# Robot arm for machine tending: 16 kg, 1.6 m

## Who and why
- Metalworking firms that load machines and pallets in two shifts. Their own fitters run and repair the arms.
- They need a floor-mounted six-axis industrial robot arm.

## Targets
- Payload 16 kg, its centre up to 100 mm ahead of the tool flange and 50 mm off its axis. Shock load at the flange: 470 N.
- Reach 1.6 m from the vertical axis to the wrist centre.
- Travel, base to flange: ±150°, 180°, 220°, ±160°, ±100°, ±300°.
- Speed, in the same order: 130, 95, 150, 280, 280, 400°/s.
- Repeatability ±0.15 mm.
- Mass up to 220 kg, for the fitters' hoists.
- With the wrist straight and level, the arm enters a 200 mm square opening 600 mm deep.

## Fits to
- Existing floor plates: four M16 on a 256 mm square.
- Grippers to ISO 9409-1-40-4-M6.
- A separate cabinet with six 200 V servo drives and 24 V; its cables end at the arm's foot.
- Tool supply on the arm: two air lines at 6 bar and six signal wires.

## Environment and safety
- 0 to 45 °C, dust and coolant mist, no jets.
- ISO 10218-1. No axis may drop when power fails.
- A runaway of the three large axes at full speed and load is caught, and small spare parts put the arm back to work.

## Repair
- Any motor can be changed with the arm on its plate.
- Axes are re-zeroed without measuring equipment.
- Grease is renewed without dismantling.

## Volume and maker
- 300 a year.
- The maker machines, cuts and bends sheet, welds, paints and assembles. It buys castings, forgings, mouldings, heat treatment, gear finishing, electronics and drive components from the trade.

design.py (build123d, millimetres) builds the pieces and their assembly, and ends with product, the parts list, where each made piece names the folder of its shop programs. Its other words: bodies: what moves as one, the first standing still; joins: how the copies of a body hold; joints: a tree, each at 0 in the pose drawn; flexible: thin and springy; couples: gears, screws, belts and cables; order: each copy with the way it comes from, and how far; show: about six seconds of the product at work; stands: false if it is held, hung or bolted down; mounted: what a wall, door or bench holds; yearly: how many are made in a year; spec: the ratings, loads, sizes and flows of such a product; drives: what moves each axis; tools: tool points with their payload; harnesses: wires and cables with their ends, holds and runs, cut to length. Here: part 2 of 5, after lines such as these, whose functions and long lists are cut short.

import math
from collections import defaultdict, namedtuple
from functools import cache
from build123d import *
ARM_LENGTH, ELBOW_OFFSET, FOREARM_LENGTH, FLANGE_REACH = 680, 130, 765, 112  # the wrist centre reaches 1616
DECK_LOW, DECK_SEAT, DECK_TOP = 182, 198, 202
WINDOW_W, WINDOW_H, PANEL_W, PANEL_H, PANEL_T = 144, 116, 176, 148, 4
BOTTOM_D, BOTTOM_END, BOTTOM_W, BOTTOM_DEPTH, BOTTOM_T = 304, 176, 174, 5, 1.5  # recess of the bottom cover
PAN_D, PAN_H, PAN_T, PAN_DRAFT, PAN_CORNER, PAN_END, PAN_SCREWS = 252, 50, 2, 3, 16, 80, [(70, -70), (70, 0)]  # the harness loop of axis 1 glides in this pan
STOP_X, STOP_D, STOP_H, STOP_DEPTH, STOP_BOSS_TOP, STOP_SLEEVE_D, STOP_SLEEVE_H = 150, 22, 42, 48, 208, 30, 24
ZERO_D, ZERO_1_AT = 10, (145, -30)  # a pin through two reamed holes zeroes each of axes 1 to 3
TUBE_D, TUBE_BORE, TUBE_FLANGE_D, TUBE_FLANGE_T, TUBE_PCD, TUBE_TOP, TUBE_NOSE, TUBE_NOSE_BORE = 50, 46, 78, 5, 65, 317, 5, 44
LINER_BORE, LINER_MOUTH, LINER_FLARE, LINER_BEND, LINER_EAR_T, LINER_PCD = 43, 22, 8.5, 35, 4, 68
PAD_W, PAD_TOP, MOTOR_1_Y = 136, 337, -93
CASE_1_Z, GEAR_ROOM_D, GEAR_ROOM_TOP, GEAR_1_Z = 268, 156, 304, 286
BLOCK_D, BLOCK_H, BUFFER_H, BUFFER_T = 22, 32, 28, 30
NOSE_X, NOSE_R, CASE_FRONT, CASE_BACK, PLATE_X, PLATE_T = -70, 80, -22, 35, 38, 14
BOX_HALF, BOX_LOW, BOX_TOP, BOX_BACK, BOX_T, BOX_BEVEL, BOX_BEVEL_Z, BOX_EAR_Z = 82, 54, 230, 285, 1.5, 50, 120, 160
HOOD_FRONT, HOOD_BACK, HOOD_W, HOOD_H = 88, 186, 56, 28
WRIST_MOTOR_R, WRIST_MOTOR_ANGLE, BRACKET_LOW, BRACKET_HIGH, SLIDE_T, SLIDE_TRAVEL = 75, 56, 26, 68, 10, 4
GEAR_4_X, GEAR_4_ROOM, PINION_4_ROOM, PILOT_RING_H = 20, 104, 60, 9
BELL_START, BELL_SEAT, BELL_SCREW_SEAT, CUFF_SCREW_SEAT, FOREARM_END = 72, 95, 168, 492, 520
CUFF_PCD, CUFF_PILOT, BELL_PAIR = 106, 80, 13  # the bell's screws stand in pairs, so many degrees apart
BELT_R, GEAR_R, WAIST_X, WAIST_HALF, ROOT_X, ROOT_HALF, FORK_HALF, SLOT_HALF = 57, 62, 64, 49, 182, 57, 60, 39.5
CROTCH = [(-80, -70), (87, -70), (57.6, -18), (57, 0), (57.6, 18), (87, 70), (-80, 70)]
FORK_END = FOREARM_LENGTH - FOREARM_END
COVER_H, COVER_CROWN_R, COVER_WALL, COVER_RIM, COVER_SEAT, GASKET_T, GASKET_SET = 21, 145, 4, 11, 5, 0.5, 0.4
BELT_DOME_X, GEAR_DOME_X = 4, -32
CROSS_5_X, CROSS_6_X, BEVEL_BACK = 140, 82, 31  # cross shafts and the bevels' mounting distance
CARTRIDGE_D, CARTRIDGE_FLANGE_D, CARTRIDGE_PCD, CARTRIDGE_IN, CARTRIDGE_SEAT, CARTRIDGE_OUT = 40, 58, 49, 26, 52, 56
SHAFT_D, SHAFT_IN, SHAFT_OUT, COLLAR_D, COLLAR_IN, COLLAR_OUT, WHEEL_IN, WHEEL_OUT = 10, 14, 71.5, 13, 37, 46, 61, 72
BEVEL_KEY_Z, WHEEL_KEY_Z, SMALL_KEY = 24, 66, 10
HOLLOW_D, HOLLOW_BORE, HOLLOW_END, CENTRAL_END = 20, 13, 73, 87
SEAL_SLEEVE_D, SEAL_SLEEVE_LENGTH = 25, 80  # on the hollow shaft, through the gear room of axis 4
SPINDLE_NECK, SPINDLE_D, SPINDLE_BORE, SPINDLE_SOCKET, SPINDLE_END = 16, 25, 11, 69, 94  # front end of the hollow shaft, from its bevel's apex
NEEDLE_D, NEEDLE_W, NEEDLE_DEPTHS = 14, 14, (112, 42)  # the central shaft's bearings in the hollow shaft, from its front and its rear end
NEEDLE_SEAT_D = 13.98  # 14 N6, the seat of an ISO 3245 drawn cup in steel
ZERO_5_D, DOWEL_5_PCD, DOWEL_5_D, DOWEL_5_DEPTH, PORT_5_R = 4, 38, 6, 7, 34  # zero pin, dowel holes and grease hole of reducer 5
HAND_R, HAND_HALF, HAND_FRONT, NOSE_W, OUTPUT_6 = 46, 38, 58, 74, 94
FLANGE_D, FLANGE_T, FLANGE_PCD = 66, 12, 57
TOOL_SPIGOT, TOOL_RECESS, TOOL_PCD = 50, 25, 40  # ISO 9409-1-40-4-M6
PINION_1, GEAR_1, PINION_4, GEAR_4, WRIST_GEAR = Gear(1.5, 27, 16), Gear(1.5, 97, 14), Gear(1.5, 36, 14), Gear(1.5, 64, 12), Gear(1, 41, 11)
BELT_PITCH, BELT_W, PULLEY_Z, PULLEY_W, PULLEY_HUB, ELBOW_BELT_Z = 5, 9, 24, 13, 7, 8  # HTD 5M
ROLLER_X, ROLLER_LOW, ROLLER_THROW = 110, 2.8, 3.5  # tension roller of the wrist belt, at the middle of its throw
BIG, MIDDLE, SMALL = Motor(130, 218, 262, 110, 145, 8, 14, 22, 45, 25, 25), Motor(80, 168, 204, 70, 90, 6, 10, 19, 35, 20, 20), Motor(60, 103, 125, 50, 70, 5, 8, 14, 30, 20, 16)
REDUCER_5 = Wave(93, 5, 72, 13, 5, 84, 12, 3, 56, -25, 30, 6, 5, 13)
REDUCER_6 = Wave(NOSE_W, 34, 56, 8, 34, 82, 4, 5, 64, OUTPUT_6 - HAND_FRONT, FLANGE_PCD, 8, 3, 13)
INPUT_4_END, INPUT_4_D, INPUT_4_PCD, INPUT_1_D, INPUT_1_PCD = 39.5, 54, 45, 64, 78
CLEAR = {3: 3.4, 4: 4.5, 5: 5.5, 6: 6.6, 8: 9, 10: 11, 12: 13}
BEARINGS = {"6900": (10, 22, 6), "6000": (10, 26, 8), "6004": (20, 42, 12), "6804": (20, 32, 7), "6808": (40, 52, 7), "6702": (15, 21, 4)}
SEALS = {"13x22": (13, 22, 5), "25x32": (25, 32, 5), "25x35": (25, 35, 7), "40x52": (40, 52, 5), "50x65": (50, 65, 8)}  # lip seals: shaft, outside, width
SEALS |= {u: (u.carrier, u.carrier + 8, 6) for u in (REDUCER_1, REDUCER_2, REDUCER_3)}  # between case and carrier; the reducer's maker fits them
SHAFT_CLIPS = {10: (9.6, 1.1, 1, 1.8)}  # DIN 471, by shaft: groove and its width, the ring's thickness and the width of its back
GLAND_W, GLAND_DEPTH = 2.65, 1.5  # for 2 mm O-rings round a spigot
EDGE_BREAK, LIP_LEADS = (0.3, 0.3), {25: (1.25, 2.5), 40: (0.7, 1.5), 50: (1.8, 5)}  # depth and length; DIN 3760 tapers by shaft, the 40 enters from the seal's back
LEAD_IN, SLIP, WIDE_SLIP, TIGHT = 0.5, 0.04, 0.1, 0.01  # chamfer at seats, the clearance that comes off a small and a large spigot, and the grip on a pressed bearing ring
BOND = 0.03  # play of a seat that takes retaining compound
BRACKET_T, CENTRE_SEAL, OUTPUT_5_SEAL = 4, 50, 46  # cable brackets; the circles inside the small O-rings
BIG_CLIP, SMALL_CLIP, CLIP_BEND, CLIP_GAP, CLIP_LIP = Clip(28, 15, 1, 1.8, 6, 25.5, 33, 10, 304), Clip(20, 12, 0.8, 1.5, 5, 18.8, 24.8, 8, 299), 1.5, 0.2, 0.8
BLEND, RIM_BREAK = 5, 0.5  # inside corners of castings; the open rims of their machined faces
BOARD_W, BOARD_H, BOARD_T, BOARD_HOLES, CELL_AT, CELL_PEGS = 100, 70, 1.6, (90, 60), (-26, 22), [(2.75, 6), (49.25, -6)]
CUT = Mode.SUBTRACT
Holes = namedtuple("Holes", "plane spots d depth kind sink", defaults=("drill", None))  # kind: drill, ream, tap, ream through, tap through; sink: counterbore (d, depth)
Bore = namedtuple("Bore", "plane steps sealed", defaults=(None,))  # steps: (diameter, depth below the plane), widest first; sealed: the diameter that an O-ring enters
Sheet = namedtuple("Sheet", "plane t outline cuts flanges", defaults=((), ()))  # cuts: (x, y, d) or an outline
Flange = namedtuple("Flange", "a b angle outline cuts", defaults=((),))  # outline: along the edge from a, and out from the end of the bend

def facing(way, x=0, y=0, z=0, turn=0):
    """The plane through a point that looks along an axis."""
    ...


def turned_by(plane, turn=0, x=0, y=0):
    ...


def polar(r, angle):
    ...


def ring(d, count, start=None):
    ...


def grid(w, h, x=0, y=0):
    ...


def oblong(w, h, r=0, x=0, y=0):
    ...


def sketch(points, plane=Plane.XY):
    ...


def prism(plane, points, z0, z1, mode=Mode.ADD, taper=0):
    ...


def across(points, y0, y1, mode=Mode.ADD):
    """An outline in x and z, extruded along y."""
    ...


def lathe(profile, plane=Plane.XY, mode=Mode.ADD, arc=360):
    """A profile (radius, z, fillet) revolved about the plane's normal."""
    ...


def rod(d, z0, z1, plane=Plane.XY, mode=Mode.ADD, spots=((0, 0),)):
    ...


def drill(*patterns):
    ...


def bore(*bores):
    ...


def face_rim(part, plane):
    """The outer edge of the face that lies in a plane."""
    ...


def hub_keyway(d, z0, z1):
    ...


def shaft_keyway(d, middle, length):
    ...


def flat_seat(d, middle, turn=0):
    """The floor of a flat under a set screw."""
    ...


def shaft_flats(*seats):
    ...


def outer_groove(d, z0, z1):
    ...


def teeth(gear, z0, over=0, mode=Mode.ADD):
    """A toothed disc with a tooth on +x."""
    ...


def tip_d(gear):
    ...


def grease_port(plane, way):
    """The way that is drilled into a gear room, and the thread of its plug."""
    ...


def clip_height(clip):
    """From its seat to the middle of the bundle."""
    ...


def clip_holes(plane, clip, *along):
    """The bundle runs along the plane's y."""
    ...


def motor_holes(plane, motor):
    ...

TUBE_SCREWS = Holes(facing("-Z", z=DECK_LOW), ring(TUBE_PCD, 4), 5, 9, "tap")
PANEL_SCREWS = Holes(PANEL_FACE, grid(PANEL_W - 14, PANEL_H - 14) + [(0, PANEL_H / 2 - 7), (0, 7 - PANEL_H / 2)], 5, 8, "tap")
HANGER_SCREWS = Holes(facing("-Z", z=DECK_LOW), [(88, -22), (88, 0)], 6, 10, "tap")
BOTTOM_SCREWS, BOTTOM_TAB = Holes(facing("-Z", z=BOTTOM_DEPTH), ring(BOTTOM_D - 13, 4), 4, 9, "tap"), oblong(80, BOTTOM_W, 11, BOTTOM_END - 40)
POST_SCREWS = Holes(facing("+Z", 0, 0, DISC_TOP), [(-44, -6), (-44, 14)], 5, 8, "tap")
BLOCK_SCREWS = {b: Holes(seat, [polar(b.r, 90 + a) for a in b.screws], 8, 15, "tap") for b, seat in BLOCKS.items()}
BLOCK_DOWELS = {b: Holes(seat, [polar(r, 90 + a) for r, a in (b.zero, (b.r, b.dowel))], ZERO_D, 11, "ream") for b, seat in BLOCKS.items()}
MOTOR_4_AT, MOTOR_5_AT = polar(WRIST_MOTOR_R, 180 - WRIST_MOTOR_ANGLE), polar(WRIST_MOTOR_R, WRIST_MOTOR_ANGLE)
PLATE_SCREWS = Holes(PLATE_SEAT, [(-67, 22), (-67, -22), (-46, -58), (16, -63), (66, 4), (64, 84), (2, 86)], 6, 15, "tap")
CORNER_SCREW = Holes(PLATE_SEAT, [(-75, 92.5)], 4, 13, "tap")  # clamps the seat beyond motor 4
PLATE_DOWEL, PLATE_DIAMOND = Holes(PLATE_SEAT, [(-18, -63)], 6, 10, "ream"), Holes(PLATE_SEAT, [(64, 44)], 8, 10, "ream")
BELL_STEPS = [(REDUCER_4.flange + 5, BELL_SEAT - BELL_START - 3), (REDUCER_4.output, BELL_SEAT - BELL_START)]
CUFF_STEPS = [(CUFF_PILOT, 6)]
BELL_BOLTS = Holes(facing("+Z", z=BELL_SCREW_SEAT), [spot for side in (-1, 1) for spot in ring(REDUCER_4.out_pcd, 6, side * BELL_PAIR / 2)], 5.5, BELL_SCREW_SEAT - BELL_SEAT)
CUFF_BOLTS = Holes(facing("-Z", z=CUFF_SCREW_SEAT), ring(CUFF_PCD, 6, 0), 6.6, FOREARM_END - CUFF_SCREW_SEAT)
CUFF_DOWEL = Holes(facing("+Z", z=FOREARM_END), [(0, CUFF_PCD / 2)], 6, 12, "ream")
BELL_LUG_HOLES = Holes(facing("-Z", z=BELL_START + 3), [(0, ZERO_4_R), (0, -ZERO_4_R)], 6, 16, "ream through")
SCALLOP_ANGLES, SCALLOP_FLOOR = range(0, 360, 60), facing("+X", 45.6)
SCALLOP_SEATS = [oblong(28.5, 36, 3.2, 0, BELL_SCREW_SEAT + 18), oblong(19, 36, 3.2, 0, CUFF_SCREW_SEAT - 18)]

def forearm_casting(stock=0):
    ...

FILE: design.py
def make_forearm():
    with BuildPart() as forearm:
        add(forearm_casting())
        chamfer(face_rim(forearm, facing("-Z", z=BELL_START)).edges(), RIM_BREAK)
        bore(Bore(facing("-Z", z=BELL_START), BELL_STEPS), Bore(facing("+Z", z=FOREARM_END), CUFF_STEPS))
        drill(BELL_BOLTS, CUFF_BOLTS, CUFF_DOWEL, BELL_LUG_HOLES)
        for angle in SCALLOP_ANGLES:
            for seat in SCALLOP_SEATS:
                prism(Plane(Rot(0, 0, angle) * SCALLOP_FLOOR.location), seat, 0, 30, CUT)
    return forearm.part


# ======================================================================== Wrist fork and covers
BELT_SIDE, GEAR_SIDE, FORK_BACK = facing("-Y", y=-FORK_HALF), facing("+Y", y=FORK_HALF), facing("+X", FORK_END)
ROOT_SPOTS = [(WAIST_X, 44), (WAIST_X, -44), (ROOT_X - 5.5, 49), (ROOT_X - 5.5, 0), (ROOT_X - 5.5, -49), (112, 49.5), (112, -49.5)]
BELT_SPOTS, GEAR_SPOTS = ([polar(r - COVER_RIM / 2, a) for a in range(90, 271, 36)] + ROOT_SPOTS for r in (BELT_R, GEAR_R))
ARC_SPOTS = [(74, 0), (88, 28), (88, -28)]
NECK_BEARING_X, NECK_FLOOR_X, CENTRAL_BEARING_X = CROSS_5_X + BEVEL_BACK, CROSS_5_X + BEVEL_BACK + 12, CROSS_6_X + BEVEL_BACK
CARTRIDGE_SINK = (CARTRIDGE_FLANGE_D + 1, FORK_HALF - CARTRIDGE_SEAT)
CASE_5_BORE = Bore(BELT_SIDE, [(REDUCER_5.flange + 1, 6), (REDUCER_5.body, 22)])
CROSS_5_BORE = Bore(turned_by(BELT_SIDE, 0, CROSS_5_X), [CARTRIDGE_SINK, (CARTRIDGE_D, FORK_HALF - 11.5)], CARTRIDGE_D)
CROSS_6_BORE = Bore(turned_by(GEAR_SIDE, 0, CROSS_6_X), [CARTRIDGE_SINK, (CARTRIDGE_D, FORK_HALF - CARTRIDGE_IN + 1), (35, FORK_HALF - 7)], CARTRIDGE_D)
PIVOT_BORE = Bore(GEAR_SIDE, [CARTRIDGE_SINK, (CARTRIDGE_D, 22)], CARTRIDGE_D)
NECK_BORE = Bore(FORK_BACK.offset(5), [(66, FORK_END + 5 - NECK_FLOOR_X), (42 - TIGHT, FORK_END + 5 - NECK_BEARING_X), (39.5, FORK_END - 4 - CROSS_5_X)])
CROTCH_BORE = Bore(facing("-X", CROTCH[3][0]), [(35, CENTRAL_BEARING_X - 1 - CROTCH[3][0]), (22 + BOND, CENTRAL_BEARING_X + 6 - CROTCH[3][0])])
CENTRAL_WAY = Holes(facing("-X", CENTRAL_BEARING_X), [(0, 0)], 18, 40)
CASE_5_SCREWS = Holes(BELT_SIDE.offset(-6), ring(REDUCER_5.pcd, REDUCER_5.count), 3, 8.5, "tap")
CARTRIDGE_SCREWS = [Holes(b.plane.offset(-CARTRIDGE_SINK[1]), ring(CARTRIDGE_PCD, 4), 4, depth, kind) for b, depth, kind in ((CROSS_5_BORE, 10, "tap"), (CROSS_6_BORE, 10, "tap"), (PIVOT_BORE, 13, "tap through"))]
COVER_SCREWS = [Holes(BELT_SIDE, BELT_SPOTS + ARC_SPOTS, 4, 9, "tap"), Holes(GEAR_SIDE, GEAR_SPOTS, 4, 9, "tap")]
IDLER_PLANE = turned_by(GEAR_SIDE, 0, CROSS_6_X / 2)
IDLER_SEAT, IDLER_SCREW = Bore(IDLER_PLANE, [(10, 4)]), Holes(IDLER_PLANE, [(0, 0)], 4, 13, "tap")
PULLEY_R = PULLEY_Z * BELT_PITCH / (2 * math.pi)
BELT_BACK, ROLLER_R = PULLEY_R + 1.1, BEARINGS["6702"][1] / 2
ROLLER_PLANE = turned_by(BELT_SIDE, 0, ROLLER_X, BELT_BACK - ROLLER_THROW + ROLLER_R)
ROLLER_SCREW = Holes(ROLLER_PLANE, [(ROLLER_THROW, 0)], 4, 11, "tap")
CUFF_SCREWS, FORK_DOWEL = Holes(FORK_BACK, ring(CUFF_PCD, 6, 0), 6, 18, "tap"), Holes(FORK_BACK, [(x, -y) for x, y in CUFF_DOWEL.spots], 6, 10, "ream")
ZERO_5_AT = (COVER_RIM / 2 - BELT_R, 0)
FORK_ZERO = Holes(BELT_SIDE, [ZERO_5_AT], ZERO_5_D, FORK_HALF - SLOT_HALF, "ream through")
FORK_PORTS = grease_port(facing("+Z", 155, 0, ROOT_HALF), 40)  # inlet of both bevel pairs
FORK_PORTS += grease_port(facing("-Z", 95, 0, -54), 40) + grease_port(facing("-Z", 150, 44, -ROOT_HALF), 20)  # their outlet, and that of the spur gears
RETAINER_SCREWS = Holes(facing("+X", NECK_FLOOR_X), ring(54, 4), 4, 9, "tap")
NECK_CORE = [(0, CROSS_5_X + 13), (16, CROSS_5_X + 13), (17, NECK_FLOOR_X + 3), (29, NECK_FLOOR_X + 3, 3), (30, FORK_END + 12), (0, FORK_END + 12)]
GEAR_POCKET, BELT_POCKET = oblong(50, 80, 10, 144), oblong(30, 42, 8, 96)  # to save weight


def wrist_outline(cheek, inset=0):
    r, waist = cheek - inset, WAIST_HALF - inset
    lead = math.asin(r / math.hypot(WAIST_X, waist)) - math.atan2(waist, WAIST_X)
    side = [(-r, r, r), (r * math.tan(lead / 2), r, r), (WAIST_X, waist, 50), (128, ROOT_HALF - inset, 200), (ROOT_X - inset, ROOT_HALF - inset, 4)]
    return [(x, -z, k) for x, z, k in side] + side[::-1]


def fork_casting(stock=0):
    with BuildPart() as fork:
        across(wrist_outline(BELT_R), 0, -FORK_HALF - stock)
        across(wrist_outline(GEAR_R), 0, FORK_HALF + stock)
        lathe([(0, ROOT_X - 10), (54, ROOT_X - 10), (53, 197, 30), (57, 217, 8), (64, 225, 4), (64, FORK_END + stock), (CUFF_PILOT / 2 - WIDE_SLIP / 2 + stock, FORK_END + stock),
               (CUFF_PILOT / 2 - WIDE_SLIP / 2 + stock, FORK_END + 5 + stock), (0, FORK_END + 5 + stock)], facing("+X"))
        fillet(fork.edges(Select.NEW), 2.5)
        with BuildPart(mode=CUT):
            across(CROTCH, -45, 45)
            prism(Plane.YZ, [(SLOT_HALF + 1.4, -70), (SLOT_HALF, 0), (SLOT_HALF + 1.4, 70), (-SLOT_HALF - 1.4, 70), (-SLOT_HALF, 0), (-SLOT_HALF - 1.4, -70)], -90, 90, Mode.INTERSECT)
        prism(GEAR_SIDE, GEAR_POCKET, stock, -32, CUT)
        prism(BELT_SIDE, BELT_POCKET, stock, -38, CUT)
        lathe(NECK_CORE, facing("+X"), CUT)
    return fork.part


def make_wrist_fork():
    with BuildPart() as fork:
        add(fork_casting())
        bore(CASE_5_BORE, CROSS_5_BORE, CROSS_6_BORE, PIVOT_BORE, NECK_BORE, CROTCH_BORE, IDLER_SEAT)
        drill(CENTRAL_WAY, CASE_5_SCREWS, *CARTRIDGE_SCREWS, *COVER_SCREWS, IDLER_SCREW, ROLLER_SCREW, CUFF_SCREWS, FORK_DOWEL, FORK_ZERO, RETAINER_SCREWS, *FORK_PORTS)
    return fork.part


COVER_TOP = facing("+Z", z=COVER_H)
BELT_COVER_HOLES, GEAR_COVER_HOLES = (Holes(COVER_TOP, screws.spots, 4.5, COVER_H, sink=(8, COVER_H - COVER_SEAT)) for screws in COVER_SCREWS)
BELT_COVER_PORT, GEAR_COVER_PORT = Holes(COVER_TOP, [(PORT_5_R, 0)], 10, 12, "tap"), Holes(COVER_TOP, [(115, 0)], 6, 9, "tap through")
DUCT, DUCT_SEAT = Holes(COVER_TOP, BELT_COVER_PORT.spots, 4.5, COVER_H), Holes(facing("-Z"), BELT_COVER_PORT.spots, 13, 1)  # leads the grease past the dry belt into reducer 5
COVER_ZERO = Holes(COVER_TOP, [ZERO_5_AT], 4.5, COVER_H)
COVER_NOTCHES = [oblong(20, 8, 4, x + 6, y) for x, y in ROOT_SPOTS[2:5]]  # the rear screws' seats are open to the back


def crown(r, dome_x):
    """Keeps what lies under the cover's vault, which falls away as a dome in front of dome_x."""
    lathe([(0, dome_x - r), (r, dome_x - r, r), (r, 200), (0, 200)], facing("+X", z=COVER_H - COVER_CROWN_R, turn=-90), Mode.INTERSECT)


def cover_casting(cheek, dome_x, port, bosses=(), stock=0):
    with BuildPart() as cover:
        loft([sketch(wrist_outline(cheek), Plane.XY.offset(-stock)), sketch(wrist_outline(cheek, 0.7), Plane.XY.offset(COVER_H + 1))], ruled=True)
        crown(COVER_CROWN_R, dome_x)
        fillet([e for flank in cover.faces() if flank.vertices().sort_by(Axis.Z)[0].Z < 1 for e in flank.edges() if min(v.Z for v in e.vertices()) > 1], 1.5)
        with BuildPart(mode=CUT):
            loft([sketch(wrist_outline(cheek, COVER_RIM), Plane.XY.offset(-stock)), sketch(wrist_outline(cheek, COVER_RIM + 0.9), Plane.XY.offset(COVER_H + 1))], ruled=True)
            crown(COVER_CROWN_R - COVER_WALL, dome_x)
            for spot in bosses:
                lathe([(0, -stock), (5.5, -stock), (6.5, COVER_H), (0, COVER_H)], facing("+Z", *spot), CUT)
            low = port.depth + stock * (port is DUCT)
            lathe([(0, -low), (9, -low), (10, 0), (0, 0)], turned_by(COVER_TOP, 0, *port.spots[0]), CUT)
    return cover.part


def make_belt_cover():
    with BuildPart() as cover:
        add(cover_casting(BELT_R, BELT_DOME_X, DUCT, ARC_SPOTS))
        drill(BELT_COVER_HOLES, BELT_COVER_PORT, DUCT, DUCT_SEAT, COVER_ZERO)
        for notch in COVER_NOTCHES:
            prism(COVER_TOP, notch, 0, COVER_SEAT - COVER_H, CUT)
    return cover.part


def make_gear_cover():
    with BuildPart() as cover:
        add(cover_casting(GEAR_R, GEAR_DOME_X, GEAR_COVER_PORT))
        drill(GEAR_COVER_HOLES, GEAR_COVER_PORT)
        for notch in COVER_NOTCHES:
            prism(COVER_TOP, notch, 0, COVER_SEAT - COVER_H, CUT)
    return cover.part


# ======================================================================== Tilting housing: the flange lies toward -x
CASE_6_SEAT = facing("-X", -HAND_FRONT)
HAND_OUTLINE = [(-HAND_FRONT, -NOSE_W / 2), (-6, -HAND_R, 40), (HAND_R, -HAND_R, HAND_R), (HAND_R, HAND_R, HAND_R), (-6, HAND_R, 40), (-HAND_FRONT, NOSE_W / 2)]
HAND_DRIVE_BORE = Bore(facing("-Y", y=-HAND_HALF), [(REDUCER_5.output, 9)])
PIVOT_SEAT = SEALS["40x52"][2] + BEARINGS["6808"][2]
HAND_PIVOT_BORE = Bore(facing("+Y", y=HAND_HALF), [(52 + BOND, PIVOT_SEAT), (48, HAND_HALF + 23)])
HAND_FRONT_BORE = Bore(CASE_6_SEAT, [(REDUCER_6.body, 9), (36, HAND_FRONT - SHAFT_IN)])
HAND_BOLTS = Holes(HAND_DRIVE_BORE.plane.offset(-9), ring(REDUCER_5.out_pcd, REDUCER_5.out_count), 5.5, 6)
HAND_DOWELS = Holes(HAND_BOLTS.plane, ring(DOWEL_5_PCD, 2, 0), 4, HAND_BOLTS.depth, "ream through")  # for the shanks of two diamond pins
HAND_WAY = Holes(HAND_BOLTS.plane, [(0, 0)], 5.5, HAND_BOLTS.depth)  # for grease from reducer 5
HAND_ZERO = Holes(HAND_DRIVE_BORE.plane, [ZERO_5_AT], ZERO_5_D, 6, "ream")
HAND_PORTS = [Holes(facing(way, z=side * HAND_R), [(0, 0)], 6, HAND_R - 23, "tap through") for way, side in (("+Z", 1), ("-Z", -1))]  # grease inlet and outlet
CASE_6_SCREWS = Holes(CASE_6_SEAT, ring(REDUCER_6.pcd, 4), 5, 13, "tap")


def make_tilting_housing():
    with BuildPart() as hand:
        across(HAND_OUTLINE, -HAND_HALF, HAND_HALF)
        bore(HAND_DRIVE_BORE, HAND_PIVOT_BORE, HAND_FRONT_BORE)
        drill(HAND_BOLTS, HAND_DOWELS, HAND_WAY, HAND_ZERO, *HAND_PORTS, CASE_6_SCREWS)
    return hand.part


# ======================================================================== Turned pieces and gears
Turned = namedtuple("Turned", "outside inside leads", defaults=((EDGE_BREAK, EDGE_BREAK),))  # steps (diameter, z from, z to), in rising z; leads: at both ends of the outside
TUBE_LENGTH = TUBE_TOP - DECK_LOW
CABLE_TUBE = Turned([(TUBE_FLANGE_D, -TUBE_FLANGE_T, 0), (TUBE_D - SLIP, 0, TUBE_LENGTH)],
                    [(TUBE_BORE, -TUBE_FLANGE_T, TUBE_LENGTH - TUBE_NOSE), (TUBE_NOSE_BORE, TUBE_LENGTH - TUBE_NOSE, TUBE_LENGTH)], (EDGE_BREAK, LIP_LEADS[TUBE_D]))
CENTRE_GEAR = Turned([(tip_d(GEAR_1), 0, GEAR_1.width)], [(INPUT_1_D, 0, 8), (100, 8, GEAR_1.width)])
PINION_1_Z, PINION_1_WASHER_D, PINION_1_WASHER_T = GEAR_1_Z - 1 - PAD_TOP, 28, 6  # from the flange of motor 1; the pinion rests on a washer that is screwed to the shaft's end
PINION_1_BORE = (BIG.shaft, -BIG.reach - PINION_1_Z, 36)
PINION_1_BLANK = Turned([(tip_d(PINION_1), 0, PINION_1.width), (36, PINION_1.width, PINION_1_BORE[2])], [(PINION_1_WASHER_D + 0.5, 0, PINION_1_BORE[1]), PINION_1_BORE])
PINION_4_BLANK = Turned([(tip_d(PINION_4), 0, PINION_4.width), (28, PINION_4.width, 29)], [(SMALL.shaft, 0, 29)])
SLEEVE_GEAR_Z = GEAR_4_X - NOSE_X - INPUT_4_END
SLEEVE_GEAR = Turned([(62, -3, SLEEVE_GEAR_Z), (tip_d(GEAR_4), SLEEVE_GEAR_Z, SLEEVE_GEAR_Z + GEAR_4.width)], [(INPUT_4_D, -3, 0), (SEALS["25x32"][1], 0, 6), (55, 6, SLEEVE_GEAR_Z + GEAR_4.width)])
WRIST_GEAR_BLANK = Turned([(tip_d(WRIST_GEAR), 0, WRIST_GEAR.width)], [(SHAFT_D, 0, WRIST_GEAR.width)])
IDLER_BLANK = Turned(WRIST_GEAR_BLANK.outside, [(26 + BOND, 0, 9), (23, 9, WRIST_GEAR.width)])
IDLER_STUD = Turned([(10 - SLIP, -3.5, 0), (14, 0, 2), (10 + TIGHT / 2, 2, 10)], [(4.5, -3.5, 10)])
CARTRIDGE = Turned([(CARTRIDGE_D - SLIP / 2, CARTRIDGE_IN, CARTRIDGE_SEAT), (CARTRIDGE_FLANGE_D, CARTRIDGE_SEAT, CARTRIDGE_OUT), (30, CARTRIDGE_OUT, FORK_HALF)],
                   [(24, CARTRIDGE_IN, BEVEL_BACK - 2), (19, BEVEL_BACK - 2, BEVEL_BACK), (22 - TIGHT / 2, BEVEL_BACK, FORK_HALF)], (LIP_LEADS[CARTRIDGE_D], EDGE_BREAK))
CARTRIDGE_GLAND = (CARTRIDGE_D - 2 * GLAND_DEPTH, 44, 44 + GLAND_W)
PILOT_RING = Turned([(PINION_4_ROOM - SLIP, -PILOT_RING_H, 0)], [(SMALL.pilot, -PILOT_RING_H, 0)])  # centres motor 4 in a hole that lets its pinion out
PILOT_RING_GLAND = (PINION_4_ROOM - 2 * GLAND_DEPTH, -7, GLAND_W - 7)
CIRCLIP_GROOVE = (23, CARTRIDGE_SEAT, CARTRIDGE_SEAT + 1.1)  # DIN 472 22 x 1
CROSS_SHAFT = Turned([(SHAFT_D, SHAFT_IN, BEVEL_BACK), (SHAFT_D + TIGHT / 2, BEVEL_BACK, COLLAR_IN), (COLLAR_D, COLLAR_IN, COLLAR_OUT),
                      (SHAFT_D + TIGHT / 2, COLLAR_OUT, CARTRIDGE_SEAT), (SHAFT_D, CARTRIDGE_SEAT, SHAFT_OUT)], [])
HUB_SPACER = Turned([(COLLAR_D, CARTRIDGE_SEAT, WHEEL_IN)], [(10.1, CARTRIDGE_SEAT, WHEEL_IN)])
RETAINER = Turned([(65.9, 0, 5), (44, 5, 10)], [(38, 0, 2), (35, 2, 10)])
BEVEL_SPINDLE = Turned([(SPINDLE_NECK + 2 * TIGHT, SHAFT_IN, BEVEL_BACK), (HOLLOW_D + TIGHT / 2, BEVEL_BACK, NECK_FLOOR_X - CROSS_5_X), (SPINDLE_D, NECK_FLOOR_X - CROSS_5_X, SPINDLE_END)],
                       [(SPINDLE_BORE, SHAFT_IN, SPINDLE_SOCKET), (HOLLOW_D - 2 * TIGHT, SPINDLE_SOCKET, SPINDLE_END)], (EDGE_BREAK, LIP_LEADS[SPINDLE_D]))
SPINDLE_FLAT = flat_seat(SPINDLE_NECK, BEVEL_KEY_Z)
SEAL_SLEEVE = Turned([(SEAL_SLEEVE_D, 0, SEAL_SLEEVE_LENGTH)], [(HOLLOW_D + SLIP, 0, SEAL_SLEEVE_LENGTH)], [LIP_LEADS[SEAL_SLEEVE_D]] * 2)  # the shaft's flats pass its seals untouched
STOP_PIN = Turned([(STOP_D - SLIP, -STOP_DEPTH, STOP_H)], [])  # of mild steel: it bends in a crash, before the castings break, and is then renewed
ROLLER_TOP = ROLLER_LOW + 2 * BEARINGS["6702"][2]
ECCENTRIC = Turned([(17, 0, ROLLER_LOW), (BEARINGS["6702"][0] - BOND, ROLLER_LOW, ROLLER_TOP)], [])
ECCENTRIC_HOLES = [Holes(facing("+Z", z=ROLLER_TOP), [(x, 0)], d, ROLLER_TOP) for x, d in ((ROLLER_THROW, 4.2), (-ROLLER_THROW, 3))]  # for its screw, and for the pin that turns it
TOOL_FLANGE = Turned([(FLANGE_D, 0, FLANGE_T), (TOOL_SPIGOT, FLANGE_T, FLANGE_REACH - OUTPUT_6)], [(20, 0, 10), (TOOL_RECESS, 10, FLANGE_REACH - OUTPUT_6)])
TUBE_BOLTS = Holes(facing("-Z", z=-TUBE_FLANGE_T), TUBE_SCREWS.spots, 5.5, TUBE_FLANGE_T)
LINER_SCREWS = Holes(TUBE_BOLTS.plane, ring(LINER_PCD, 2, 0), 4, TUBE_FLANGE_T, "tap through")
CENTRE_GEAR_BOLTS = Holes(facing("+Z", z=8), ring(INPUT_1_PCD, 6), 5.5, 8)
SLEEVE_GEAR_BOLTS = Holes(facing("-Z"), ring(INPUT_4_PCD, 6), 4.5, 6)
CARTRIDGE_BOLTS = Holes(facing("+Z", z=CARTRIDGE_OUT), ring(CARTRIDGE_PCD, 4), 4.5, CARTRIDGE_OUT - CARTRIDGE_SEAT)
RETAINER_BOLTS = Holes(facing("-Z"), RETAINER_SCREWS.spots, 4.5, 5)
FLANGE_BOLTS = Holes(facing("+Z", z=FLANGE_T), ring(FLANGE_PCD, 8), 3.4, FLANGE_T, sink=(6, 4.5))
TOOL_FACE = facing("+Z", z=FLANGE_REACH - OUTPUT_6)
TOOL_SCREWS, TOOL_DOWEL = Holes(TOOL_FACE, ring(TOOL_PCD, 4), 6, 9, "tap"), Holes(TOOL_FACE, [(0, -TOOL_PCD / 2)], 6, 7, "ream")
MARK_W, MARK_DEPTH = 4, 1.5  # two notches line up at the zero of axis 6
FLANGE_MARK = oblong(MARK_W, 2 * MARK_W, MARK_W / 2, 0, MARK_DEPTH - MARK_W - FLANGE_D / 2)
PINION_1_SET = Holes(facing("+Y", 0, 18, 27), [(0, 0)], 6, 9, "tap through")
SHAFT_END_SCREW = Holes(facing("+Z", z=SHAFT_OUT), [(0, 0)], 4, 9, "tap")
HOLLOW_FRONT, CENTRAL_FRONT = CROSS_5_X + SPINDLE_SOCKET - FOREARM_LENGTH, CROSS_6_X + SHAFT_IN - FOREARM_LENGTH
HOLLOW_LENGTH, CENTRAL_LENGTH = HOLLOW_END - HOLLOW_FRONT, CENTRAL_END - CENTRAL_FRONT
CENTRAL_SEAT, CENTRAL_CLIP, HOLLOW_SEAT = BEVEL_BACK - SHAFT_IN, COLLAR_IN - SHAFT_IN, PLATE_X + PLATE_T - BEARINGS["6804"][2] - HOLLOW_FRONT
CENTRAL_GROOVE = (SHAFT_CLIPS[SHAFT_D][0], CENTRAL_CLIP, CENTRAL_CLIP + SHAFT_CLIPS[SHAFT_D][1])
CENTRAL_STEPS = [(SHAFT_D, 0, CENTRAL_SEAT), (SHAFT_D + TIGHT / 2, CENTRAL_SEAT, CENTRAL_CLIP), CENTRAL_GROOVE, (SHAFT_D, CENTRAL_GROOVE[2], CENTRAL_LENGTH)]
CENTRAL_LEAD, HOLLOW_LEAD = (0.25, 1), (0.75, 2)  # tapers that lead the shafts into their bearings: depth, length
NEEDLE_SEATS = [Holes(end, [(0, 0)], NEEDLE_SEAT_D, depth, "ream") for end, depth in zip((facing("-Z"), facing("+Z", z=HOLLOW_LENGTH)), NEEDLE_DEPTHS)]
NEEDLE_WAYS = [Holes(seat.plane, seat.spots, NEEDLE_D + 0.5, seat.depth - NEEDLE_W - 1) for seat in NEEDLE_SEATS]

SHAFT_PULLEY_Z, PULLEY_SCREWS = PLATE_X + PLATE_T + ELBOW_BELT_Z - HOLLOW_FRONT, (0, -90)
HOLLOW_FLATS = [flat_seat(HOLLOW_D, SHAFT_PULLEY_Z - PULLEY_HUB / 2, turn) for turn in PULLEY_SCREWS]
CENTRAL_KEYS = (BEVEL_KEY_Z - SHAFT_IN, CENTRAL_LENGTH - 6)


def stepped(steps, low=EDGE_BREAK, high=EDGE_BREAK, inside=False):
    """The flank of a turned piece, with a lead-in (depth, length) at each end."""
    points, side = [(d / 2, z) for d, *ends in steps for z in ends], 1 if inside else -1
    (r0, z0), (r1, z1) = points[0], points[-1]
    return [(r0 + side * low[0], z0), (r0, z0 + low[1]), *points[1:-1], (r1, z1 - high[1]), (r1 + side * high[0], z1)]


def blank(shape):
    inside = stepped(shape.inside, inside=True) if shape.inside else [(0, shape.outside[0][1]), (0, shape.outside[-1][2])]
    lathe(stepped(shape.outside, *shape.leads) + inside[::-1])


def turned(shape, *holes):
    with BuildPart() as part:
        blank(shape)
        drill(*holes)
    return part.part


def geared(shape, gear, *holes, keyed=False):
    z0 = next(z for d, z, _ in shape.outside if d == tip_d(gear))
    with BuildPart() as part:
        blank(shape)
        with BuildPart(mode=CUT):
            rod(tip_d(gear) + 4, z0, z0 + gear.width)
            teeth(gear, z0, 0.2, CUT)
        if keyed:
            hub_keyway(*min(shape.inside))
        drill(*holes)
    return part.part


def make_cable_tube():
    return turned(CABLE_TUBE, TUBE_BOLTS, LINER_SCREWS)


def make_tube_liner():
    """The harness enters by its trumpet and turns in it, clear of the steel; two ears hold it under the tube's flange."""
    r, lip, wall, top = LINER_BORE / 2, LINER_BORE / 2 + LINER_FLARE, TUBE_BORE / 2 - WIDE_SLIP, TUBE_FLANGE_T + TUBE_LENGTH - TUBE_NOSE - 1
    with BuildPart() as liner:
        prism(Plane.XY, oblong(TUBE_FLANGE_D, 14, 5), -LINER_EAR_T, 0)
        rod(TUBE_BORE, -LINER_EAR_T, 0, mode=CUT)
        lathe([(r, top, 1), (r, 12 - LINER_MOUTH, LINER_BEND), (lip - 1.5, -LINER_MOUTH, 2), (lip, -LINER_MOUTH), (lip, 3 - LINER_MOUTH, 2), (r + 4, -LINER_EAR_T - 4), (r + 4, 0), (wall, 0), (wall, top)])
        rod(CLEAR[LINER_SCREWS.d], -LINER_EAR_T, 0, mode=CUT, spots=LINER_SCREWS.spots)
    return liner.part


def make_stop_pin():
    return turned(STOP_PIN)


def make_stop_sleeve():
    with BuildPart() as buffer:
        rod(STOP_SLEEVE_D, 0, STOP_SLEEVE_H)
        rod(STOP_D, 0, STOP_SLEEVE_H, mode=CUT)
    return buffer.part


def make_belt_eccentric():
    return turned(ECCENTRIC, *ECCENTRIC_HOLES)


def make_centre_gear():
    return geared(CENTRE_GEAR, GEAR_1, CENTRE_GEAR_BOLTS)


def make_turret_pinion():
    return geared(PINION_1_BLANK, PINION_1, PINION_1_SET, keyed=True)


def make_forearm_pinion():
    return geared(PINION_4_BLANK, PINION_4, keyed=True)


def make_sleeve_gear():
    return geared(SLEEVE_GEAR, GEAR_4, SLEEVE_GEAR_BOLTS)


def make_wrist_gear():
    return geared(WRIST_GEAR_BLANK, WRIST_GEAR, keyed=True)


def make_idler_gear():
    return geared(IDLER_BLANK, WRIST_GEAR)


def make_idler_stud():
    return turned(IDLER_STUD)


def make_hub_spacer():
    return turned(HUB_SPACER)


def make_seal_sleeve():
    return turned(SEAL_SLEEVE)


def make_seal_retainer():
    return turned(RETAINER, RETAINER_BOLTS)


def make_pilot_ring():
    with BuildPart() as part:
        blank(PILOT_RING)
        outer_groove(*PILOT_RING_GLAND)
    return part.part


def make_bevel_spindle():
    with BuildPart() as spindle:
        blank(BEVEL_SPINDLE)
        shaft_flats(SPINDLE_FLAT)
    return spindle.part


def make_tool_flange():
    with BuildPart() as flange:
        blank(TOOL_FLANGE)
        drill(FLANGE_BOLTS, TOOL_SCREWS, TOOL_DOWEL)
        prism(Plane.XY, FLANGE_MARK, 0, FLANGE_T, CUT)
    return flange.part


def make_bearing_cartridge():
    with BuildPart() as cartridge:
        blank(CARTRIDGE)
        rod(*CIRCLIP_GROOVE, mode=CUT)
        outer_groove(*CARTRIDGE_GLAND)
        drill(CARTRIDGE_BOLTS)
    return cartridge.part


def make_cross_shaft():
    with BuildPart() as shaft:
        blank(CROSS_SHAFT)
        for z in (BEVEL_KEY_Z, WHEEL_KEY_Z):
            shaft_keyway(SHAFT_D, z, SMALL_KEY)
        drill(SHAFT_END_SCREW)
    return shaft.part


def make_hollow_shaft():
    with BuildPart() as shaft:
        lathe(stepped([(HOLLOW_D + TIGHT / 2, 0, HOLLOW_LENGTH)], HOLLOW_LEAD, HOLLOW_LEAD) + [(HOLLOW_BORE / 2, HOLLOW_LENGTH), (HOLLOW_BORE / 2, 0)])
        drill(*NEEDLE_SEATS, *NEEDLE_WAYS)
        shaft_flats(*HOLLOW_FLATS)
    return shaft.part


def make_central_shaft():
    with BuildPart() as shaft:
        lathe(stepped(CENTRAL_STEPS, CENTRAL_LEAD, CENTRAL_LEAD) + [(0, CENTRAL_LENGTH), (0, 0)])
        for z in CENTRAL_KEYS:
            shaft_keyway(SHAFT_D, z, SMALL_KEY)
    return shaft.part


# ======================================================================== Milled pieces
BOX_INSIDE, BOX_PLAY, PLATE_LEAD = BOX_HALF - BOX_T, 0.5, 1  # the box slides over the plate with this play a side, led by a chamfer
PLATE_HALF = BOX_INSIDE - BOX_PLAY
PLATE_OUTLINE = [(-PLATE_HALF, -74, 3), (25, -74, 3), (PLATE_HALF, -8.5, 3), (PLATE_HALF, 98, 3), (-PLATE_HALF, 98, 3)]
PLATE_BACK = facing("+Z", z=PLATE_T)
FLOATING_SEAT = BEARINGS["6804"][1] + SLIP / 2  # the hollow shaft's rear bearing slides in it as the forearm warms
PLATE_BORES = [Bore(PLATE_BACK, [(FLOATING_SEAT, PLATE_T)]), Bore(turned_by(PLATE_BACK, 0, *MOTOR_4_AT), [(PINION_4_ROOM, PILOT_RING_H), (tip_d(PINION_4) + 1, PLATE_T)], PINION_4_ROOM)]
PLATE_BOLTS = Holes(PLATE_BACK, PLATE_SCREWS.spots, 6.6, PLATE_T, sink=(11, 7))
CORNER_BOLT = Holes(PLATE_BACK, CORNER_SCREW.spots, CLEAR[CORNER_SCREW.d], PLATE_T)
PLATE_PINS = Holes(PLATE_BACK, PLATE_DOWEL.spots + PLATE_DIAMOND.spots, PLATE_DOWEL.d, PLATE_T, "ream through")
MOTOR_4_SCREWS = Holes(PLATE_BORES[1].plane, ring(SMALL.pcd, 4), 5, PLATE_T, "tap through")
BRACKET_SCREWS = Holes(PLATE_BACK, [(-40, -22), (-40, 18), (40, -22)], 6, PLATE_T, "tap through")
SLIDE_SCREWS = BRACKET_SCREWS._replace(spots=[(2, 58), (2, 73), (62, 20)])
BOX_SCREW_Z = (176, 210)
BOX_SCREWS = [Holes(facing(way, side * PLATE_HALF, 0, PLATE_T / 2), [(z - ELBOW_OFFSET, 0) for z in BOX_SCREW_Z], 4, 7.5, "tap") for way, side in (("-X", -1), ("+X", 1))]
BRACKET_OUTLINE = [(-48, -31, 6), (48, -31, 6), (73, 10, 10), (73, 93, 6), (10, 93, 6), (-9, 82, 6), (-9, 30, 11), (-48, 30, 6)]
BRACKET_TOWER = [(-31, -31, 5), (31, -31, 5), (31, 16, 8.5), (49, 16, 3), (49, 30, 4), (-31, 30, 5)]
SLIDE_EDGE, SLIDE_TOP = 32, facing("+Z", z=SLIDE_T)  # motor 5 stands on a slide, which a jack screw moves to tighten the belt
SLIDE_OUTLINE = [(-6, 48, 6), (10, SLIDE_EDGE, 6), (53, SLIDE_EDGE, 6), (53, 10, 5), (73, 10, 5), (73, 93, 6), (10, 93, 6), (-6, 82, 6)]
SLIDE_SLOTS, SLIDE_SLOT = [turned_by(SLIDE_TOP, WRIST_MOTOR_ANGLE, *spot) for spot in SLIDE_SCREWS.spots], oblong(CLEAR[6] + SLIDE_TRAVEL, CLEAR[6], CLEAR[6] / 2)
MOTOR_5_BORE, MOTOR_6_BORE = Bore(turned_by(SLIDE_TOP, 0, *MOTOR_5_AT), [(SMALL.pilot, SLIDE_T)]), Bore(facing("+Z", z=BRACKET_HIGH), [(SMALL.pilot, BRACKET_HIGH)])
MOTOR_5_SCREWS, MOTOR_6_SCREWS = Holes(MOTOR_5_BORE.plane, ring(SMALL.pcd, 4), SMALL.screw, SLIDE_T, "tap through"), motor_holes(MOTOR_6_BORE.plane, SMALL)
JACK_SCREW = Holes(facing("-Y", 43, 16, BRACKET_LOW + SLIDE_T / 2), [(0, 0)], 4, 14, "tap through")
CARRIER_SCREWS = Holes(facing("-Y", y=BRACKET_TOWER[0][1]), [(-10, 54), (10, 54)], 5, 10, "tap through")  # of the lead carrier
COUPLING_X, COUPLING_SCREWS = CENTRAL_END - 12, {SHAFT_D: 6, SMALL.shaft: 30}  # along the coupling, by shaft
KEY_WAY = Holes(facing("+Y", 2, 30, COUPLING_X + COUPLING_SCREWS[SMALL.shaft] - PLATE_X - PLATE_T), [(0, 0)], 8, 7)  # for the hexagon key that tightens the coupling
BRACKET_BOLTS = Holes(facing("-Z"), [(x, -y) for x, y in BRACKET_SCREWS.spots + SLIDE_SCREWS.spots], 6.6, BRACKET_LOW)
BELT_WAY_PLANE, BELT_WAY_DEPTH = facing("-Z", turn=-WRIST_MOTOR_ANGLE), ELBOW_BELT_Z + PULLEY_W + 1
BELT_WAY, PULLEY_WAY, BELT_WINDOW = oblong(170, 46, 23, 62), oblong(97, 46, 23, 98.5), oblong(14, 70, 6, 35, 45)  # open at the end, and at the side where the belt is plucked


def block_outline(block):
    def edge(r):
        x, y = polar(r, 90 - block.angle / 2)
        return [(x, y), (0, r * r / y, r), (-x, y)]

    return edge(block.r + BLOCK_D / 2) + edge(block.r - BLOCK_D / 2)[::-1]


def block_holes(block):
    """Bolt holes; the zero hole, whose foot takes one dowel; and the seat of the other dowel."""
    top, under, (zero, dowel) = facing("+Z", z=BLOCK_H), facing("-Z"), [(x, -y) for x, y in BLOCK_DOWELS[block].spots]
    return Holes(top, BLOCK_SCREWS[block].spots, 9, BLOCK_H, sink=(14, 9)), Holes(under, [zero], ZERO_D, BLOCK_H, "ream through"), Holes(under, [dowel], ZERO_D, 11, "ream")


def make_motor_plate():
    with BuildPart() as plate:
        prism(Plane.XY, PLATE_OUTLINE, 0, PLATE_T)
        chamfer(plate.edges().group_by(Axis.Z)[-1], PLATE_LEAD)
        bore(*PLATE_BORES)
        drill(PLATE_BOLTS, CORNER_BOLT, PLATE_PINS, MOTOR_4_SCREWS, BRACKET_SCREWS, SLIDE_SCREWS, *BOX_SCREWS)
    return plate.part


def make_motor_bracket():
    with BuildPart() as bracket:
        prism(Plane.XY, BRACKET_OUTLINE, 0, BRACKET_LOW)
        prism(Plane.XY, BRACKET_TOWER, BRACKET_LOW, BRACKET_HIGH)
        for outline, depth in ((BELT_WAY, BELT_WAY_DEPTH), (BELT_WINDOW, BELT_WAY_DEPTH), (PULLEY_WAY, BRACKET_LOW)):
            prism(BELT_WAY_PLANE, outline, 0, -depth, CUT)
        bore(MOTOR_6_BORE)
        drill(BRACKET_BOLTS, MOTOR_6_SCREWS, JACK_SCREW, KEY_WAY, CARRIER_SCREWS)
    return bracket.part


def make_motor_slide():
    with BuildPart() as slide:
        prism(Plane.XY, SLIDE_OUTLINE, 0, SLIDE_T)
        bore(MOTOR_5_BORE)
        for slot in SLIDE_SLOTS:
            prism(slot, SLIDE_SLOT, 0, -SLIDE_T, CUT)
        drill(MOTOR_5_SCREWS)
    return slide.part


def make_stop_block(block):
    with BuildPart() as part:
        prism(Plane.XY, block_outline(block), 0, BLOCK_H)
        drill(*block_holes(block))
    return part.part


def make_stop_pad():
    """A buffer of 90 Shore A polyurethane."""
    with BuildPart() as pad:
        prism(Plane.XY, oblong(BLOCK_D, BUFFER_H), 0, BUFFER_T)
    return pad.part


# ======================================================================== Sheet pieces
BOX_FRONT, BOX_END, BOX_EDGE, SIDE_TOP = PLATE_X + BOX_PLAY, BOX_BACK - 2 * BOX_T, BOX_HALF - 2 * BOX_T, BOX_TOP - 2 * BOX_T
AIR_PORTS, SIGNAL_PORT, SIGNAL_PITCH = [(268, 178), (268, 147)], (259, 97), 31  # x, z
LID_SCREWS = [(-45, 218), (45, 218), (-55, 66), (5, 66)]  # y, z
CLINCH_HOLE, BOX_SLOT_W, BOX_SLOT_END = 5.4, 40, HOOD_BACK - 8  # the slot is open to the front, so that the box slides on round the laid harness
BOX_EARTH = (255, -45)  # stud in the floor
TIE_W, TIE_NOTCH, TIE_BAR, TIE_SLOT, CLIP_PITCH = 6, 3, 12, (5, 8, 2), 20
GUIDE_TIES, BRACKET_TIES, SADDLE_TIES = (30, 50), (20, 34, 45, 56), (7, 18)  # along each tongue


def on_side(points, near=True):
    """From x and z on the elbow to a side flange of the box cover."""
    return [(x - BOX_FRONT if near else BOX_END - x, SIDE_TOP - z, *rest) for x, z, *rest in points]


def box_slot(front, more=0):
    half, end = BOX_SLOT_W / 2 + more, BOX_SLOT_END + more
    return [(front, half), (end, half, half), (end, -half, half), (front, -half)]


def tongue(w, length, *ties):
    """A flange with a notch in both edges for each cable tie."""
    edge = [p for v in ties for p in ((0, v - TIE_W / 2), (TIE_NOTCH, v - TIE_W / 2, 1), (TIE_NOTCH, v + TIE_W / 2, 1), (0, v + TIE_W / 2))]
    return [(0, 0), (w, 0), *[(w - u, *rest) for u, *rest in edge], (w, length, 4), (0, length, 4), *edge[::-1]]


def bottom_outline(play=0.5):
    """A disc with a tab under the connector box."""
    r, half = BOTTOM_D / 2 - play, BOTTOM_W / 2 - play
    start = math.degrees(math.asin(half / r))
    step = (180 - start) / 3
    rim = [(*polar(r / math.cos(math.radians(step)), start + k * step), r) for k in (1, 3, 5)]
    return [(BOTTOM_END - play, -half, 11), (BOTTOM_END - play, half, 11), polar(r, start), *rim, polar(r, -start)]


BOTTOM_COVER = Sheet(Plane.XY, BOTTOM_T, bottom_outline(), [(*p, 4.5) for p in BOTTOM_SCREWS.spots + [(x, -y) for x, y in PAN_SCREWS]])
SIDE_SCREWS = [(PLATE_X + PLATE_T / 2, z, 4.5) for z in BOX_SCREW_Z]
SIDE_HOLES = [(70, 216, 4.5), (70, 175, 4.5), (92, 216, 8), (92, 175, 8), (144, 200, 8), (144, 158, 8), (-6, 143, 8)]
SIDE_PORTS = [(*p, 14.2) for p in AIR_PORTS] + [(*SIGNAL_PORT, 28.5)] + [(*p, 3.4) for p in grid(SIGNAL_PITCH, SIGNAL_PITCH, *SIGNAL_PORT)]
BOX_COVER = Sheet(Plane.XY.offset(BOX_TOP - BOX_T), BOX_T, [(BOX_FRONT, -BOX_EDGE), (BOX_END, -BOX_EDGE), (BOX_END, BOX_EDGE), (BOX_FRONT, BOX_EDGE), *box_slot(BOX_FRONT)], [], [
    Flange((BOX_END, 3 - BOX_EDGE), (BOX_END, BOX_EDGE - 3), -90, [(0, 0), (2 * BOX_EDGE - 6, 0), (2 * BOX_EDGE - 6, 17, 3), (0, 17, 3)], [(y + BOX_EDGE - 3, SIDE_TOP - z, CLINCH_HOLE) for y, z in LID_SCREWS[:2]]),
    Flange((BOX_END, BOX_EDGE), (BOX_FRONT, BOX_EDGE), -90, on_side([(BOX_BACK, SIDE_TOP), (BOX_FRONT, SIDE_TOP), (BOX_FRONT, BOX_BEVEL_Z), (BOX_BACK, BOX_BEVEL_Z)], False), on_side(SIDE_SCREWS, False)),
    Flange((BOX_FRONT, -BOX_EDGE), (BOX_END, -BOX_EDGE), -90, on_side([(BOX_FRONT, SIDE_TOP), (BOX_BACK, SIDE_TOP), (BOX_BACK, BOX_LOW), (CASE_FRONT + 1, BOX_LOW, 2), (CASE_FRONT + 1, BOX_EAR_Z, 5), (BOX_FRONT, BOX_EAR_Z, 2)]),
           on_side(SIDE_SCREWS + SIDE_HOLES + SIDE_PORTS))])
BEVEL_COS, BEVEL_SIN = polar(1, BOX_BEVEL)
TRAY_RISE = (BOX_BEVEL_Z - BOX_LOW - BOX_T * (2 - BEVEL_COS)) / BEVEL_SIN
TRAY_EDGE, TRAY_FRONT = BOX_INSIDE + 0.3 - TRAY_RISE * BEVEL_COS - BOX_T * BEVEL_SIN, PLATE_X + 2
BOX_TRAY = Sheet(Plane.XY.offset(BOX_LOW), BOX_T, [(TRAY_FRONT, -BOX_INSIDE), (BOX_END, -BOX_INSIDE), (BOX_END, TRAY_EDGE), (TRAY_FRONT, TRAY_EDGE)], [(*BOX_EARTH, 4)], [
    Flange((BOX_END, -76), (BOX_END, 20), 90, [(0, 0), (96, 0), (96, 17, 3), (0, 17, 3)], [(y + 76, z - BOX_LOW - 2 * BOX_T, CLINCH_HOLE) for y, z in LID_SCREWS[2:]]),
    Flange((BOX_END, TRAY_EDGE), (TRAY_FRONT, TRAY_EDGE), BOX_BEVEL, [(0, 0), (BOX_END - TRAY_FRONT, 0), (BOX_END - TRAY_FRONT, TRAY_RISE), (-2 * BOX_T, TRAY_RISE), (-2 * BOX_T, 3)])])
BOX_LID = Sheet(Plane.XY, BOX_T, [(-BOX_HALF, BOX_LOW, 1), (TRAY_EDGE + 1.4, BOX_LOW, 3), (BOX_HALF, BOX_BEVEL_Z - 1, 3), (BOX_HALF, BOX_TOP, 3), (-BOX_HALF, BOX_TOP, 3)], [(*p, 4.5) for p in LID_SCREWS])
HOOD_TOP = [(HOOD_FRONT, 3 - HOOD_W / 2), (HOOD_BACK - 3, 3 - HOOD_W / 2), (HOOD_BACK - 3, HOOD_W / 2 - 3), (HOOD_FRONT, HOOD_W / 2 - 3)]
CABLE_HOOD = Sheet(Plane.XY.offset(HOOD_H - BOX_T), BOX_T, HOOD_TOP, [], [Flange(a, b, -90, grid(math.dist(a, b), HOOD_H - 3, math.dist(a, b) / 2, (HOOD_H - 3) / 2)) for a, b in (HOOD_TOP[1:3], HOOD_TOP[:2], HOOD_TOP[2:])])
INLET_SOCKETS, INLET_AIR, INLET_CUTOUT, INLET_PITCH = [(-20, -28), (-20, 28)], [(52, 16), (52, -16)], (65, 35), (83, 32)  # size 10 B housings
CONNECTOR_PANEL = Sheet(Plane.XY, PANEL_T, oblong(PANEL_W, PANEL_H, 6), [(*p, 5.5) for p in PANEL_SCREWS.spots] + [(*p, 14.2) for p in INLET_AIR] + [oblong(*INLET_CUTOUT, 3, *p) for p in INLET_SOCKETS])
INLET_SCREWS = Holes(facing("+Z", z=PANEL_T), [spot for p in INLET_SOCKETS for spot in grid(*INLET_PITCH, *p)], 4, PANEL_T, "tap through")
HANGER_Y, HANGER_X, BOARD_AT, HANGER_CLIPS_AT = -40, 102, (96, 118), (60, 58)
HANGER_BEND, HANGER_TOP = -HANGER_Y - BRACKET_T, DECK_LOW - 2 * BRACKET_T
BOARD_HANGER = Sheet(facing("-Z"), BRACKET_T, [(79, -31, 3), (HANGER_X, -31, 3), (HANGER_X, HANGER_BEND), (72, HANGER_BEND), (79, 14)], [(*p, 6.6) for p in HANGER_SCREWS.spots], [
    Flange((HANGER_X, HANGER_BEND), (72, HANGER_BEND), 90, [(0, 0), (30, 0), (30, 14), (61, 14, 6), (61, 150, 6), (-49, 150, 6), (-49, 14, 6), (0, 14)],
           [(HANGER_X - x, HANGER_TOP - z, 4.2) for x, z in grid(*BOARD_HOLES, *BOARD_AT)])])
HANGER_CLIPS = clip_holes(facing("+Y", HANGER_CLIPS_AT[0], HANGER_Y, HANGER_CLIPS_AT[1] - DECK_LOW, 90), BIG_CLIP, -CLIP_PITCH / 2, CLIP_PITCH / 2)
POST_BEND = -clip_height(BIG_CLIP) - 2 * BRACKET_T  # its clip holds the harness on axis 1
CABLE_POST = Sheet(Plane.XY, BRACKET_T, [(-52, -13, 3), (POST_BEND, -13), (POST_BEND, 21), (-52, 21, 3)], [(*p, 5.5) for p in POST_SCREWS.spots],
                   [Flange((POST_BEND, -13), (POST_BEND, 21), 90, [(0, 0), (34, 0), (46, 2, 3), (46, 22, 4), (0, 22, 4)])])
POST_CLIP = clip_holes(facing("+X", -clip_height(BIG_CLIP), 0, 16), BIG_CLIP, 0)
# The lead carrier is a C round the back of motor 6: its arm takes the harness's clip, its back and its shelf the ties
CARRIER_X, CARRIER_HALF, CARRIER_TIE_Z, CARRIER_SHELF_END = 250, 17, 156, 84
CARRIER_LOW, CARRIER_TOP, CARRIER_ARM, CARRIER_CLIP_AT = ELBOW_OFFSET + CARRIER_SCREWS.plane.origin.Y, 197, (-36, -14), (187, -4)
CARRIER_TIES = {4: (196, -42), 5: (231, 42)}  # x, y: behind the plugs of each motor
CARRIER_CLIP = clip_holes(facing("+Z", *CARRIER_CLIP_AT, CARRIER_TOP, -90), SMALL_CLIP, 0)
